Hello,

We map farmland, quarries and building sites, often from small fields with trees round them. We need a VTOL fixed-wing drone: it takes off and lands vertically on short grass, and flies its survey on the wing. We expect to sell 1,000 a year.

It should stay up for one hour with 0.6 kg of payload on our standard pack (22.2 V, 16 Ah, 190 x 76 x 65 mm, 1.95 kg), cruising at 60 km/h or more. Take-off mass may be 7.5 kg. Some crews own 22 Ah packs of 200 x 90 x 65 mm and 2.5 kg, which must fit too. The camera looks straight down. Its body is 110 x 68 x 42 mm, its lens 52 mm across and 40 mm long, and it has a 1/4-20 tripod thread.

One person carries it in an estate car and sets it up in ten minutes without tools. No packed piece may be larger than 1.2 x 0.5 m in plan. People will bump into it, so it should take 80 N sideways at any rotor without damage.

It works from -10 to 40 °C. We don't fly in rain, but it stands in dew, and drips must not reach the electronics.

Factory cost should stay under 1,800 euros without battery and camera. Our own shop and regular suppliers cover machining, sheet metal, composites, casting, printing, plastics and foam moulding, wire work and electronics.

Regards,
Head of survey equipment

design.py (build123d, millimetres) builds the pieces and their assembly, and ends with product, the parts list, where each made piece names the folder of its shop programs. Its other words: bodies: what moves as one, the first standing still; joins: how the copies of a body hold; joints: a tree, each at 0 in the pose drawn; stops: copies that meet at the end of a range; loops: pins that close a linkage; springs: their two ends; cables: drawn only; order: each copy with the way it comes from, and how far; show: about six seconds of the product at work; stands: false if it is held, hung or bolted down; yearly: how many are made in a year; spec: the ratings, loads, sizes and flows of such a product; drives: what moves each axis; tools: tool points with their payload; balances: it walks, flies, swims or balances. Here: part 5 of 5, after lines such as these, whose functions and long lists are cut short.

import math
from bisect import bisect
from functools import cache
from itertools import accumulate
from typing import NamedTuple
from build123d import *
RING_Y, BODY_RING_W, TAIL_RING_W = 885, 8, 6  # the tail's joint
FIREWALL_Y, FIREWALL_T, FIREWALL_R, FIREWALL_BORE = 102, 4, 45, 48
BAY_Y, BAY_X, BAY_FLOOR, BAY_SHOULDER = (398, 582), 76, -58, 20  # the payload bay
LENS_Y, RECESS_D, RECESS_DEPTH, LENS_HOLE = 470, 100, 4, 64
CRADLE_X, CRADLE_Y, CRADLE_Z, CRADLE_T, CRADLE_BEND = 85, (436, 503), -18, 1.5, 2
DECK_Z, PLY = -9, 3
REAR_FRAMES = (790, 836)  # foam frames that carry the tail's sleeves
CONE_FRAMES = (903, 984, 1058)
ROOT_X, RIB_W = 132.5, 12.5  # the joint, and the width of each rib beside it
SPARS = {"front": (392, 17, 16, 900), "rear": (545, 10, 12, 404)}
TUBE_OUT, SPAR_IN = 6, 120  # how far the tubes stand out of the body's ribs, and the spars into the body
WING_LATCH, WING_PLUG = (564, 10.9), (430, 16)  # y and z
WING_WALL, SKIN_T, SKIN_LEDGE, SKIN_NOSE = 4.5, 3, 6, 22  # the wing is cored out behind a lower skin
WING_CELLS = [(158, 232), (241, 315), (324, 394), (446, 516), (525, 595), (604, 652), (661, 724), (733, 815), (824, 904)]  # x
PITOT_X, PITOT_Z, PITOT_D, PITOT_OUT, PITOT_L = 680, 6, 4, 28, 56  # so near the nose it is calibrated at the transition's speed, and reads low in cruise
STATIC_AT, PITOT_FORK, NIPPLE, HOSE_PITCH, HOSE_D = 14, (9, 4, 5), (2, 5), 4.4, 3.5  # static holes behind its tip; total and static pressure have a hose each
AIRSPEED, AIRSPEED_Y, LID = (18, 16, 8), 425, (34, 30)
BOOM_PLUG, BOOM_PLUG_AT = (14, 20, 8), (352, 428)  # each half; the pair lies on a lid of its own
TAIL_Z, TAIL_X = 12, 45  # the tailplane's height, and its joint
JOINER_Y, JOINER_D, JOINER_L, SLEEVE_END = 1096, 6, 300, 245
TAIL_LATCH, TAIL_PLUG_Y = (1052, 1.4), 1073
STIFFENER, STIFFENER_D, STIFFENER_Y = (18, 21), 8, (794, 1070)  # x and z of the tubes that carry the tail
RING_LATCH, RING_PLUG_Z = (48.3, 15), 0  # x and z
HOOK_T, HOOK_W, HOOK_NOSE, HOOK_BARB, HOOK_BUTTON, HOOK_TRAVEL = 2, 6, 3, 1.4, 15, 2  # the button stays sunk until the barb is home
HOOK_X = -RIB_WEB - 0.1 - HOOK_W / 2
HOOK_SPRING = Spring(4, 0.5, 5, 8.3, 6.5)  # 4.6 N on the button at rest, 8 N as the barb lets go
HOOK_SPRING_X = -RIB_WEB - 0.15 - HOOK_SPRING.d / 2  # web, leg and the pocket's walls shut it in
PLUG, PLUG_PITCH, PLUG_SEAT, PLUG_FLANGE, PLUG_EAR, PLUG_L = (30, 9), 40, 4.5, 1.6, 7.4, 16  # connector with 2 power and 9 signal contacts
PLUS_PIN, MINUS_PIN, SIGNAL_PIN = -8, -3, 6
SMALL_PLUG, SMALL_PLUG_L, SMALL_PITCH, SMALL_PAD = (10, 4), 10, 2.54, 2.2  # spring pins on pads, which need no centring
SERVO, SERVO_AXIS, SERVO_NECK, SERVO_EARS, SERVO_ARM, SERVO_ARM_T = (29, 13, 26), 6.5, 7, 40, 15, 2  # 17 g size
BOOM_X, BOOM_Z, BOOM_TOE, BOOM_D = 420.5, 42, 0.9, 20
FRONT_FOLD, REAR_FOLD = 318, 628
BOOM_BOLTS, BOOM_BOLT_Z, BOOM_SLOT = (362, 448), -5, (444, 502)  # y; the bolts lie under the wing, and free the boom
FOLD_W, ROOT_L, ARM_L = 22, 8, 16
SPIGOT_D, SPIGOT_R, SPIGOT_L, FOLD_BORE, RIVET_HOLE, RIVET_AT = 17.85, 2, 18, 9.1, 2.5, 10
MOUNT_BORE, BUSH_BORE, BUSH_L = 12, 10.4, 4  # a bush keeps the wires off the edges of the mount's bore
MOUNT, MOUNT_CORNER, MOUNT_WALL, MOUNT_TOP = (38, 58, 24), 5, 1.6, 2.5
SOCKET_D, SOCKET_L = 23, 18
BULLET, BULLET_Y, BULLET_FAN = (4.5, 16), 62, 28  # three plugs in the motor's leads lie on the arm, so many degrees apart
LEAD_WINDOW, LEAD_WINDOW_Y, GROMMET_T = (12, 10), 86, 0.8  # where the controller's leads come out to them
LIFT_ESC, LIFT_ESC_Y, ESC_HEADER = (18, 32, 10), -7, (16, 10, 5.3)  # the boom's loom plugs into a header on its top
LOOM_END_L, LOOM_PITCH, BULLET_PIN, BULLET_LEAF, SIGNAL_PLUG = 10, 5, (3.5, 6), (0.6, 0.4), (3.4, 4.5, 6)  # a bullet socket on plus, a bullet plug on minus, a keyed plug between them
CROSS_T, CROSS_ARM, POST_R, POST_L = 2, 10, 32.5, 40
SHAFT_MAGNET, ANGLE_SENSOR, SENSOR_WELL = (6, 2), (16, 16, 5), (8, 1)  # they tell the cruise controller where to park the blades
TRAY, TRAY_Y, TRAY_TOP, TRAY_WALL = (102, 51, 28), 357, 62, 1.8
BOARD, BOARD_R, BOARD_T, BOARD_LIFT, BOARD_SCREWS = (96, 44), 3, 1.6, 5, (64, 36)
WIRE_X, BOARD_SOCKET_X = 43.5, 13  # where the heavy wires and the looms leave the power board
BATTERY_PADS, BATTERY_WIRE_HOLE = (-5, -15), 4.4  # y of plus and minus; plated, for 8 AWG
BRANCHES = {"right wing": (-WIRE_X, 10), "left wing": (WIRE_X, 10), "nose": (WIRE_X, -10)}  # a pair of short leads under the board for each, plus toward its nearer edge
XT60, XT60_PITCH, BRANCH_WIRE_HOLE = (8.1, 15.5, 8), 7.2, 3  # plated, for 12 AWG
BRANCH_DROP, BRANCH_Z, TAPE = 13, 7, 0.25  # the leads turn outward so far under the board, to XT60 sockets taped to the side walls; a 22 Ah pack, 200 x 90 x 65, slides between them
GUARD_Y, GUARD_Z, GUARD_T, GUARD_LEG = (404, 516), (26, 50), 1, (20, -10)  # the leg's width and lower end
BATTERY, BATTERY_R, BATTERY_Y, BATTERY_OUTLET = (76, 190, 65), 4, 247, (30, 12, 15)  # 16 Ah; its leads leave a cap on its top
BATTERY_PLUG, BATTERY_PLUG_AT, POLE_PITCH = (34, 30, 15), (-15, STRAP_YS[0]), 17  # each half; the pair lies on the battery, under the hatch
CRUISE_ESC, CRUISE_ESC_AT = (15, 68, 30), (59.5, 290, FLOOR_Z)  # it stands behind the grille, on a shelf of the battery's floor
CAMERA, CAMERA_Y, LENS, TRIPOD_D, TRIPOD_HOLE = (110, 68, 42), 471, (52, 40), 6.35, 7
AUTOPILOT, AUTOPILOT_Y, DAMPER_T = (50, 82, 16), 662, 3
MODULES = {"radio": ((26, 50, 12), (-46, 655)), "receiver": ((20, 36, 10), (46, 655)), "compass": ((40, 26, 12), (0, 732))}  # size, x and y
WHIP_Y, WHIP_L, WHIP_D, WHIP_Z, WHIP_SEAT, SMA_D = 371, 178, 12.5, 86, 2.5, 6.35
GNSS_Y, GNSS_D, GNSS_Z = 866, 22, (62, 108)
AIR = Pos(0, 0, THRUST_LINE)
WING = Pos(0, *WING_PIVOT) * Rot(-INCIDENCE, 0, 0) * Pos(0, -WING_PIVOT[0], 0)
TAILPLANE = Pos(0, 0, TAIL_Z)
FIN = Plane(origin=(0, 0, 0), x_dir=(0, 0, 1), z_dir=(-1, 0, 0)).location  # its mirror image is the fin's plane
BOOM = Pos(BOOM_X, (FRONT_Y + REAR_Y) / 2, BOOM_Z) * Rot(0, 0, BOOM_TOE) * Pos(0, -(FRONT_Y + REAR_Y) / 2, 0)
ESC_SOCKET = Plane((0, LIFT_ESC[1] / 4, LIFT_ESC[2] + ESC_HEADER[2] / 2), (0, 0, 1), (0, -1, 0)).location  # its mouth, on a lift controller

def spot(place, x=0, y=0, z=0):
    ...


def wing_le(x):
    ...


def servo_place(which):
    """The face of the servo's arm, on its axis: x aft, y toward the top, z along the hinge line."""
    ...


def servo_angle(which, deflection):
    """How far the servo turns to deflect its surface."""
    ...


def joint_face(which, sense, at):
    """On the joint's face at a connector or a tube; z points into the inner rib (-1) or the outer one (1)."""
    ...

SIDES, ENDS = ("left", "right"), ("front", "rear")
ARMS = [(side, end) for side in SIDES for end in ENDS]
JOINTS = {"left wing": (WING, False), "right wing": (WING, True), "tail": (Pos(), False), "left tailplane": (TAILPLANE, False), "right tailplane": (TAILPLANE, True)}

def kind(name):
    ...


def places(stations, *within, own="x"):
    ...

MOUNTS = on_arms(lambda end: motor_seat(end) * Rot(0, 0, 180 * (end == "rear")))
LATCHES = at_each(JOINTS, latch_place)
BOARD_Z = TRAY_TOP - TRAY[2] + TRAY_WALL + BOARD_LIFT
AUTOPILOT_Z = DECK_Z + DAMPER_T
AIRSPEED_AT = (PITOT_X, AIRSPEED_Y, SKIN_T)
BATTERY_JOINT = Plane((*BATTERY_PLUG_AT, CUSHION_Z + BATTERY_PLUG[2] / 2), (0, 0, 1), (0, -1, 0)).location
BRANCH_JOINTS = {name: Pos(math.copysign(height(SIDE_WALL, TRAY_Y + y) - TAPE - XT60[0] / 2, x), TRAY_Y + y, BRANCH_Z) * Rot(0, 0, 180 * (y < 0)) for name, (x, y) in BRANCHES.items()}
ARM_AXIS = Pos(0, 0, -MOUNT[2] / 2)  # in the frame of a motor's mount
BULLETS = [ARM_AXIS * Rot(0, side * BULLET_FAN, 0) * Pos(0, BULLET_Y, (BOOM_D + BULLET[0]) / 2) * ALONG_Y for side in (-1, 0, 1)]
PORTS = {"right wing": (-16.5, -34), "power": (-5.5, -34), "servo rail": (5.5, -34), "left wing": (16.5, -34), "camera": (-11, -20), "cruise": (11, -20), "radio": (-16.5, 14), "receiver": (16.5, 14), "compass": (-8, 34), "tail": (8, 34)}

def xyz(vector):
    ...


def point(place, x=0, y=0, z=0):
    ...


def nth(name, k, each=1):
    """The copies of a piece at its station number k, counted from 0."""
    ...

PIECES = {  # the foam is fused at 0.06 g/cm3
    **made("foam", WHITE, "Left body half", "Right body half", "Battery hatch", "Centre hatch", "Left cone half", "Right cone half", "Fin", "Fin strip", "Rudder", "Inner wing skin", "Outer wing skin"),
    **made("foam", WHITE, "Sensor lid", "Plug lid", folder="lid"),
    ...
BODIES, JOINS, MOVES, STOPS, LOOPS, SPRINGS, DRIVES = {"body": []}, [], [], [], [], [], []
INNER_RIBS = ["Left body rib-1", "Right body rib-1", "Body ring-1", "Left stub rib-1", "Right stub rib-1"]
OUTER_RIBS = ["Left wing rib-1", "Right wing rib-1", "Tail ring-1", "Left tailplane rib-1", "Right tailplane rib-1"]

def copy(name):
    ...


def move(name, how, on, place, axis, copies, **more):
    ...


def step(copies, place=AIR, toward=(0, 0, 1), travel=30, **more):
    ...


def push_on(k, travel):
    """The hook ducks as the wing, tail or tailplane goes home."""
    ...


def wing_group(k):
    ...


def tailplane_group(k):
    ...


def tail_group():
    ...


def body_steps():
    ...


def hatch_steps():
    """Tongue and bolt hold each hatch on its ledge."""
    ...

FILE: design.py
for number, (joint, travel) in enumerate(zip(JOINTS, (SPAR_IN, SPAR_IN, RING_Y - STIFFENER_Y[0], JOINER_L / 2 - TAIL_X, JOINER_L / 2 - TAIL_X))):
    holder, catches, (hook_copy,) = "tail" if number > 2 else "body", places([LATCHES[number]], own="y")[0], nth("Hook", number)
    along = places([(JOINTS[joint][0] * joint_face(kind(joint), 1, {"wing": SPARS["front"][:2], "tail": STIFFENER, "tailplane": (JOINER_Y, 0)}[kind(joint)]), JOINTS[joint][1])])[0]
    move(joint, "slide", holder, along, (0, 0, 1), [], range=[0, travel], comes_out=True, after={f"{joint} hook": HOOK_TRAVEL}, holds_by=[hook_copy, OUTER_RIBS[number]])
    move(f"{joint} hook", "slide", holder, catches * Pos(HOOK_X, 0, 0), (0, 0, -1), [hook_copy], range=[0, HOOK_TRAVEL])
    BODIES[holder] += [*nth("Hook spring", number), *nth("Keeper", number), *nth("Keeper screw", number, 2)]
    STOPS.append({"joint": joint, "at": 0, "between": [OUTER_RIBS[number], INNER_RIBS[number]]})
    STOPS.extend({"joint": f"{joint} hook", "at": at, "between": [hook_copy, INNER_RIBS[number]]} for at in (0, HOOK_TRAVEL))
    SPRINGS.append({"copy": nth("Hook spring", number)[0], "from": [holder, point(catches, HOOK_SPRING_X, 0, -HOOK_NOSE - HOOK_SPRING.fitted)], "to": [f"{joint} hook", point(catches, HOOK_SPRING_X, 0, -HOOK_NOSE)]})

ORDER = [
    *body_steps(),
    *hatch_steps(),
    tail_group(),
    push_on(2, 110),
    *(each for k in (0, 1) for each in (tailplane_group(k), push_on(3 + k, 130), wing_group(k), push_on(k, 150))),
    step("Cruise propeller-1", toward=(0, -1, 0)),
    step("Spinner nut-1", toward=(0, -1, 0)),
    *(each for k, arm in enumerate(ARMS) for each in (step(copy(" ".join(arm) + " propeller")), step(nth("Propeller screw, thread lock", k, 2)))),
]

# Rails and what they feed:
#   22.2 V, 16 Ah battery (240 A, with its own protection): QS8 plug (110 A lasting, 180 A at peak) and 8 AWG to the power board, whose shunt reads to 330 A.
#     Each controller senses its motor's current and limits it: 25 A for lift (0.6 N m, 28 to 30 N a rotor) and 55 A for cruise. Unlimited, full throttle
#     on a fresh pack would draw 42 and 68 A. So the five draw 99 A at their lasting torque and 155 A at most; a hover 57 A, a transition 112 A for some seconds.
#     The board has an 80 A fuse, which only a short opens, and an XT60 on short leads for each branch: 12 AWG to the 80 A cruise controller (55 A at most), and 12 AWG
#     through each wing's connector to its boom's plug (50 A at most); from there 16 AWG to each 40 A lift controller's 50 A bullets (25 A at most).
#     Three phase leads go from each controller to its motor, those of the lift motors by bullet plugs.
#   5 V, 5 A converter on the power board: the autopilot, and through its sockets radio, receiver, satellite receiver and airspeed sensors (3 A at most).
#   5 V, 5 A second converter: the autopilot's servo rail, and through the looms five servos (1 A each at stall).
#     Each converter has a fuse of its own and is fed ahead of the branches' fuses, so that the aircraft still glides when one of those blows.
#   Signals: a loom of nine cores to each wing (two lift controllers, aileron servo, airspeed sensor) and one to the tail (three servos);
#     a lead each to the cruise controller and the camera's trigger; coaxial cables to both aerials; a lead from the nose motor's angle sensor to its controller, which feeds it 5 V.
#   There are no mechanical brakes, and no encoders but the servos' own and the nose motor's angle sensor. The arming switch, the radio's kill command and the battery plug stop the drives.
CABLES = []
RED, DARK, LOOM = "red rubber", "black rubber", "#8a5a2b plastic"
AWG8, AWG12, AWG16, PHASE, LIFT_PHASE, LEAD = 6.5, 4, 3, 3.4, 2.5, 1.8  # over the insulation
POLES = ((RED, 1, PLUS_PIN), (DARK, -1, MINUS_PIN))  # colour, sign, and contact on both halves of a wing's connector and of a boom's
BUNDLE_R, COIL_AT, COIL_R, COIL_STEPS = 1.8, 48, 8, [0, 9, 7.5, *[4.5] * 9, 7]  # two loose turns in the boom hold 43 of slack, of which a fold takes 28
SLEEVE_D, SLEEVE_YS = 7.2, (-40, ARM_L + SPIGOT_L + 2)  # a braided sleeve carries the wires over the fold: a bead of silicone, which peels off, holds it in the knuckle's liner, and it slides in the root's


def cable(d, finish, *runs, right=False):
    """Each run is a body, a frame and the corners of the way in it; the corners are rounded to 3.1 diameters."""
    flip = lambda v: Vector(-v.X if right else v.X, v.Y, v.Z)
    corners = [(body, spot(AIR, *flip(spot(frame, *corner)))) for body, frame, *way_points in runs for corner in way_points]
    legs = [(b - a).normalized() for (_, a), (_, b) in zip(corners, corners[1:])]
    through = [[corners[0][0], xyz(corners[0][1]), xyz(legs[0])]]
    for (body, corner), before, after in zip(corners[1:], legs, legs[1:]):
        reach = max(3.1 * d * math.tan(math.radians(before.get_angle(after)) / 2), 1.5)
        through += [[body, xyz(corner - before * reach), xyz(before)], [body, xyz(corner + after * reach), xyz(after)]]
    CABLES.append({"d": d, "finish": finish, "through": [*through, [corners[-1][0], xyz(corners[-1][1]), xyz(legs[-1])]]})


def in_body(*corners):
    return ("body", Pos(), *corners)


def port(name, rise):
    """Down into one of the autopilot's sockets."""
    x, y, top = PORTS[name][0], AUTOPILOT_Y + PORTS[name][1], AUTOPILOT_Z + AUTOPILOT[2] + 1.5
    return (x, y, top + rise), (x, y, top)


def module_port(which, dx, dy, rise):
    (_, _, tall), (x, y) = MODULES[which]
    return (x + dx, y + dy, DECK_Z + tall + 1.5 + rise), (x + dx, y + dy, DECK_Z + tall + 1.5)


def behind_guard(side, x, z):
    """Along the payload bay's wall, and out under the rear tube."""
    return (side * x, BAY_Y[0] - 1, z), (side * x, GUARD_Y[1] + 8, z), (side * (x - 26), GUARD_Y[1] + 32, z - 11)


def branch_end(name, sign, z=-2 * XT60[2]):
    """Where a wire leaves a branch's plug, or at another height its socket."""
    return spot(BRANCH_JOINTS[name], 0, sign * XT60_PITCH / 2, z)

def body_cables():
    (plug_x, plug_y), (esc_x, esc_y, esc_z), top = BATTERY_PLUG_AT, CRUISE_ESC_AT, BATTERY_JOINT.position.Z
    outlet, reach, rear = BATTERY_Y - BATTERY[1] / 2 + BATTERY_R + BATTERY_OUTLET[1], BATTERY_PLUG[1], esc_y + CRUISE_ESC[1] / 2
    # the battery's leads pass outside the widest pack: two corners beside it, x and z of the one abreast of the pad, and the drop under the board
    lanes = [([(-67, 297, top), (-77, 323, 10)], (-74, 14), 14), ([(-71, 289, top), (-73, 309, 1)], (-67, 5), 8)]
    for (finish, sign, contact), pad, (lane, (out, down), drop) in zip(POLES, BATTERY_PADS, lanes):
        x, y = plug_x + sign * POLE_PITCH / 2, TRAY_Y + pad
        cable(AWG8, finish, in_body((x, outlet, top), (x, plug_y - reach, top)))
        cable(AWG8, finish, in_body((x, plug_y + reach, top), (x, plug_y + reach + 12 + sign, top), *lane, (out, y, down), (-WIRE_X, y, BOARD_Z - drop), (-WIRE_X, y, BOARD_Z)))
        for name, (pad_x, _) in BRANCHES.items():
            end = branch_end(name, sign, XT60[2])
            cable(AWG12, finish, in_body((pad_x, end.Y, BOARD_Z), *((at, end.Y, BOARD_Z - BRANCH_DROP) for at in (pad_x, end.X)), end))
        start, z = branch_end("nose", sign), esc_z + 13 + 3 * sign
        cable(AWG12, finish, in_body(start, (start.X, start.Y, z), (esc_x - 2, rear + 11 - 3 * sign, z), (esc_x - 2, rear, z)))
        start, pin_at, low = branch_end("left wing", sign), spot(WING, ROOT_X - PLUG_L, WING_PLUG[0] + contact, WING_PLUG[1]), -24.5 + 2.5 * sign
        for right in (False, True):
            cable(AWG12, finish, in_body(start, (start.X, start.Y, low), (BAY_X, 392, low), (BAY_X + 2.5, pin_at.Y, low), (BAY_X + 7.2, pin_at.Y, pin_at.Z), pin_at), right=right)
    for k, angle in enumerate((-32, -45, -58)):  # the cruise motor's phases
        x, z, end = 19.5 * math.cos(math.radians(angle)), 19.5 * math.sin(math.radians(angle)), esc_z + 22 - 7 * k
        cable(PHASE, DARK, in_body((x, FIREWALL_Y - CROSS_T, z), (x, 117, z), (47, 134, end + 10), (esc_x, 235, end), (esc_x, esc_y - CRUISE_ESC[1] / 2, end)))
    back, end = FIREWALL_Y + ANGLE_SENSOR[2], esc_z + 27  # the angle sensor's lead runs above the phases
    cable(LEAD, LOOM, in_body((0, back, 0), (0, back + 8, 0), (47, 134, 3), (esc_x, 235, end), (esc_x, esc_y - CRUISE_ESC[1] / 2, end)))
    for side, name in ((1, "left wing"), (-1, "right wing")):
        at, (_, *onward) = spot(WING, ROOT_X - PLUG_L, WING_PLUG[0] + SIGNAL_PIN, WING_PLUG[1]), behind_guard(side, BAY_X + 7, 42)
        cable(3, LOOM, in_body((side * at.X, at.Y, at.Z), (side * (BAY_X + 7), at.Y - 2, at.Z), (side * (BAY_X + 7), at.Y + 8, 40), *onward, *port(name, 17)))
    edge = TRAY_Y + BOARD[1] / 2
    for side, name in ((1, "servo rail"), (-1, "power")):
        z = BOARD_Z + BOARD_T + 2.5
        cable(2.6, LOOM, in_body((side * BOARD_SOCKET_X, edge - 0.5, z), (side * BOARD_SOCKET_X, BAY_Y[0] - 3, z), *behind_guard(side, BAY_X + 2.4, 38), *port(name, 13)))
    cable(LEAD, LOOM, in_body((esc_x + 4, rear, esc_z + 26), (esc_x + 4, 335, esc_z + 26), (BAY_X - 4, 380, 30), *behind_guard(1, BAY_X + 2.4, 33), *port("cruise", 29)))
    cable(LEAD, DARK, in_body((0, WHIP_Y, WHIP_Z - WHIP_SEAT - 8), (0, WHIP_Y, 49), (0, BAY_Y[0] + 6, 49), (-55, BAY_Y[0] - 3, 36), *behind_guard(-1, BAY_X + 2.4, 33), *module_port("radio", 0, -18, 16)))
    cable(LEAD, DARK, in_body((-30, LENS_Y + 20, CRADLE_Z + CAMERA[2]), (-30, LENS_Y + 20, 33), *port("camera", 21)))
    for which, name, at in (("radio", "radio", (0, 14)), ("receiver", "receiver", (0, 14)), ("compass", "compass", (-8, -6))):
        cable(2, LOOM, in_body(*module_port(which, *at, 16)[::-1], *port(name, 9)))
    cable(LEAD, DARK, in_body((0, GNSS_Y, GNSS_Z[0] - 8), (0, GNSS_Y, 34), *module_port("compass", -8, 6, 29)))
    cable(3, LOOM, in_body(*port("tail", 12)[::-1], (SIGNAL_PIN, REAR_FRAMES[0] - 20, 20), (SIGNAL_PIN, REAR_FRAMES[1] - 4, RING_PLUG_Z), (SIGNAL_PIN, RING_Y - PLUG_L, RING_PLUG_Z)))


def tail_cables():
    start = lambda x, z: [(x, RING_Y + PLUG_L, RING_PLUG_Z + z), (x, CONE_FRAMES[0] + 25, RING_PLUG_Z + z)]
    for side, name in ((1, "left tailplane"), (-1, "right tailplane")):
        way_in = [(side * 4, CONE_FRAMES[2] - 25, 3), (side * 4, TAIL_PLUG_Y, 3), (side * 22, TAIL_PLUG_Y, TAIL_Z), (side * (TAIL_X - SMALL_PLUG_L), TAIL_PLUG_Y, TAIL_Z)]
        cable(LEAD, LOOM, ("tail", Pos(), *start(SIGNAL_PIN + side * 2, 0), *way_in))
        foot = spot(servo_place("elevator"), 0, 0, -SERVO_NECK - SERVO[2])
        cable(LEAD, LOOM, (name, TAILPLANE, (TAIL_X + SMALL_PLUG_L, TAIL_PLUG_Y, 0), (foot.X, TAIL_PLUG_Y, -1)), right=side < 0)
    foot, lead_y = spot(FIN * servo_place("rudder"), -SERVO[0] / 2, 0, -SERVO_NECK - SERVO[2]), spot(servo_place("rudder"), -SERVO[0] / 2).Y
    cable(LEAD, LOOM, ("tail", Pos(), *start(SIGNAL_PIN, 2.5), (-3, CONE_FRAMES[1] - 10, 6), (-3, lead_y, 6), (-3, lead_y, foot.Z)))


def arm_cables(side, end):
    """From the boom's plug over the fold to the lift controller, and on to its motor."""
    wing, arm, right, mount = f"{side} wing", f"{side} {end} arm", side == "right", MOUNTS[ENDS.index(end)][0] * ARM_AXIS
    fold, sense = {"front": (FRONT_FOLD, -1), "rear": (REAR_FOLD, 1)}[end]
    hand, (plug_x, plug_y), header = -1 if right else 1, BOOM_PLUG_AT, ARM_AXIS.inverse() * Pos(0, LIFT_ESC_Y, -MOUNT[2]) * ESC_SOCKET
    on_axis = lambda along: (0, fold + sense * along, 0)
    cable(SLEEVE_D, "black fabric", (wing, BOOM, on_axis(SLEEVE_YS[0]), on_axis(-ROOT_L)), (arm, BOOM, on_axis(ARM_L), on_axis(SLEEVE_YS[1])), right=right)
    # diameter, colour, contact at the boom's plug, side of the controller's header, and where it enters the boom
    for d, finish, contact, pole, dy in ((AWG16, RED, PLUS_PIN, 1, -6.5), (AWG16, DARK, MINUS_PIN, -1, 0), (LEAD, LOOM, SIGNAL_PIN, 0, 4)):
        across, angle, plug = pole * hand, 90 + 90 * pole * hand * sense, spot(header, z=-(LOOM_END_L if pole else SIGNAL_PLUG[2]))
        round_axis = lambda along, r, turn=0: (r * math.cos(math.radians(angle + turn)), fold + sense * along, r * math.sin(math.radians(angle + turn)))
        x, y, z = round_axis(0, 3.6)[0], sum(BOOM_SLOT) / 2 + 2 + sense * 8.5 + dy, SKIN_T + BOOM_PLUG[2] / 2 - 1.6 * sense
        coil = [round_axis(-COIL_AT - along, COIL_R if i else BUNDLE_R, 60 * i) for i, along in enumerate(accumulate(COIL_STEPS))]
        from_plug = (wing, WING, *((plug_x + BOOM_PLUG[0] + dx, plug_y + contact, z) for dx in (0, 9)))
        in_boom = (wing, BOOM, (-26, y, 18 - 2 * sense), (x, y, 18), (x, y + sense * 18, 2), *coil[::-1], round_axis(-ROOT_L, BUNDLE_R))
        aside, rise = (6.2 * across, 0) if pole else (5.6, 3.4), plug.Z + BUNDLE_R * (not pole)  # past the phases' turn, and over them through the bush
        in_arm = [(aside[0], LEAD_WINDOW_Y + dy, aside[1]) for dy in (8, -14)] + [(BUNDLE_R * across, MOUNT[1] / 2 + dy, rise) for dy in (4, -BUSH_L - 1)]
        cable(d, finish, from_plug, in_boom, (arm, BOOM, round_axis(ARM_L, BUNDLE_R), round_axis(SLEEVE_YS[1] + 4, BUNDLE_R)), (arm, mount, *in_arm, *((LOOM_PITCH * across, plug.Y + dy, plug.Z) for dy in (4, 0))), right=right)
    for bullet, x in zip(BULLETS, (-2.6, 0, 2.6)):
        near, far = (spot(ARM_AXIS.inverse() * bullet, z=along) for along in (0, BULLET[1]))
        over, turn, top = MOUNT[2] / 2 + 1.9, LEAD_WINDOW_Y + 2, (BOOM_D + BULLET[0]) / 2
        cable(LIFT_PHASE, DARK, (arm, mount, (x, 15.7, over), (x, MOUNT[1] / 2 + SOCKET_L, over), near - Vector(0, 5, 0), near), right=right)
        cable(LIFT_PHASE, DARK, (arm, mount, (x, LIFT_ESC_Y + LIFT_ESC[1] / 2, -2.9), (x, MOUNT[1] / 2 + 4, -2.9), (x, turn, top - 6.9 * LIFT_PHASE), (x, turn, top), far), right=right)


def wing_cables(side):
    wing, right, (plug_x, plug_y) = f"{side} wing", side == "right", BOOM_PLUG_AT
    start, cell, (x0, x1), level = ROOT_X + PLUG_L, WING_CELLS[2][0] + 8, WING_CELLS[1], SKIN_T + BOOM_PLUG[2] / 2
    at_root = lambda x, dy, dz=0: (x, WING_PLUG[0] + dy, WING_PLUG[1] + dz)
    for d, finish, contact in (*((AWG12, finish, contact) for finish, _, contact in POLES), (2.6, LOOM, SIGNAL_PIN - 2.5)):
        bow = ((x0 + x1) / 2, plug_y + 1.3 * contact + 38, level + 3)  # slack for the boom's plug to come out with its lid
        cable(d, finish, (wing, WING, at_root(start, contact), at_root(x0 + 6, contact), bow, (x1 - 4, plug_y + contact, level), (plug_x - BOOM_PLUG[0], plug_y + contact, level)), right=right)
    from_plug = lambda dy: (wing, WING, at_root(start, dy, 2.5), at_root(cell, dy, 2.5))
    foot, past = spot(servo_place("aileron"), -SERVO[0] / 2, 0, -SERVO_NECK - SERVO[2]), BOOM_X + 22
    cable(LEAD, LOOM, from_plug(SIGNAL_PIN + 2.5), (wing, WING, (BOOM_X - 45, BOOM_SLOT[1] - 3, 21), (past, BOOM_SLOT[1] - 3, 21), (past + 40, foot.Y, foot.Z), foot), right=right)
    x, y, z = AIRSPEED_AT
    cable(2, LOOM, from_plug(SIGNAL_PIN), (wing, WING, (past, WING_PLUG[0], 18), (past + 40, y, z + 4), (x - AIRSPEED[0] / 2, y, z + 4)), right=right)
    for dx in (-HOSE_PITCH / 2, HOSE_PITCH / 2):  # the hoses for total and static pressure
        cable(HOSE_D, "clear", (wing, WING, (x + dx, wing_le(x) - PITOT_OUT + PITOT_L + PITOT_FORK[2], PITOT_Z), (x + dx, y - AIRSPEED[1] / 2, PITOT_Z)), right=right)


body_cables()
tail_cables()
for each_side in SIDES:
    wing_cables(each_side)
for each_arm in ARMS:
    arm_cables(*each_arm)

ROTOR_HANDS = dict(zip((" ".join(arm) + " rotor" for arm in ARMS), (-1, 1, 1, -1)))


def flight(rotor_turns, cruise_turns, roll=0, pitch=0, yaw=0):
    surfaces = {"left aileron": roll, "right aileron": -roll, "left elevator": pitch, "right elevator": pitch, "rudder": yaw}
    return {name: 360 * rotor_turns * hand for name, hand in ROTOR_HANDS.items()} | {"cruise propeller": 360 * cruise_turns} | {f"{name} servo": servo_angle(kind(name), angle) for name, angle in surfaces.items()}


product = {
    "name": "VTOL fixed-wing drone",
    "yearly": 1000,
    "pieces": PIECES,
    "bodies": BODIES,
    "joins": JOINS,
    "joints": MOVES,
    "stops": STOPS,
    "loops": LOOPS,
    "springs": SPRINGS,
    "cables": CABLES,
    "order": ORDER,
    "drives": DRIVES,
    "tools": [{"on": "Camera cradle-1", "at": point(AIR, 0, LENS_Y, CRADLE_Z), "payload_kg": 0.6}],
    "balances": True,
    "stands": False,
    "show": [
        {"move": flight(4, 0), "seconds": 1.5, "steady": True},
        {"move": flight(7, 3), "seconds": 1.2, "steady": True},
        {"move": flight(8, 6, 18, 18, 0), "seconds": 1, "steady": True},
        {"move": flight(8, 9, -18, 0, 23), "seconds": 1, "steady": True},
        {"move": flight(8, 12, 0, -18, -23), "seconds": 1, "steady": True},
        {"move": flight(10, 13), "seconds": 0.8, "steady": True},
    ],
    "spec": {"size": [2100, None, None], "grams": 6600, "volts": 22.2, "watts": 260, "run_hours": 1, "use": "outdoor", "celsius": [-10, 40]},
}
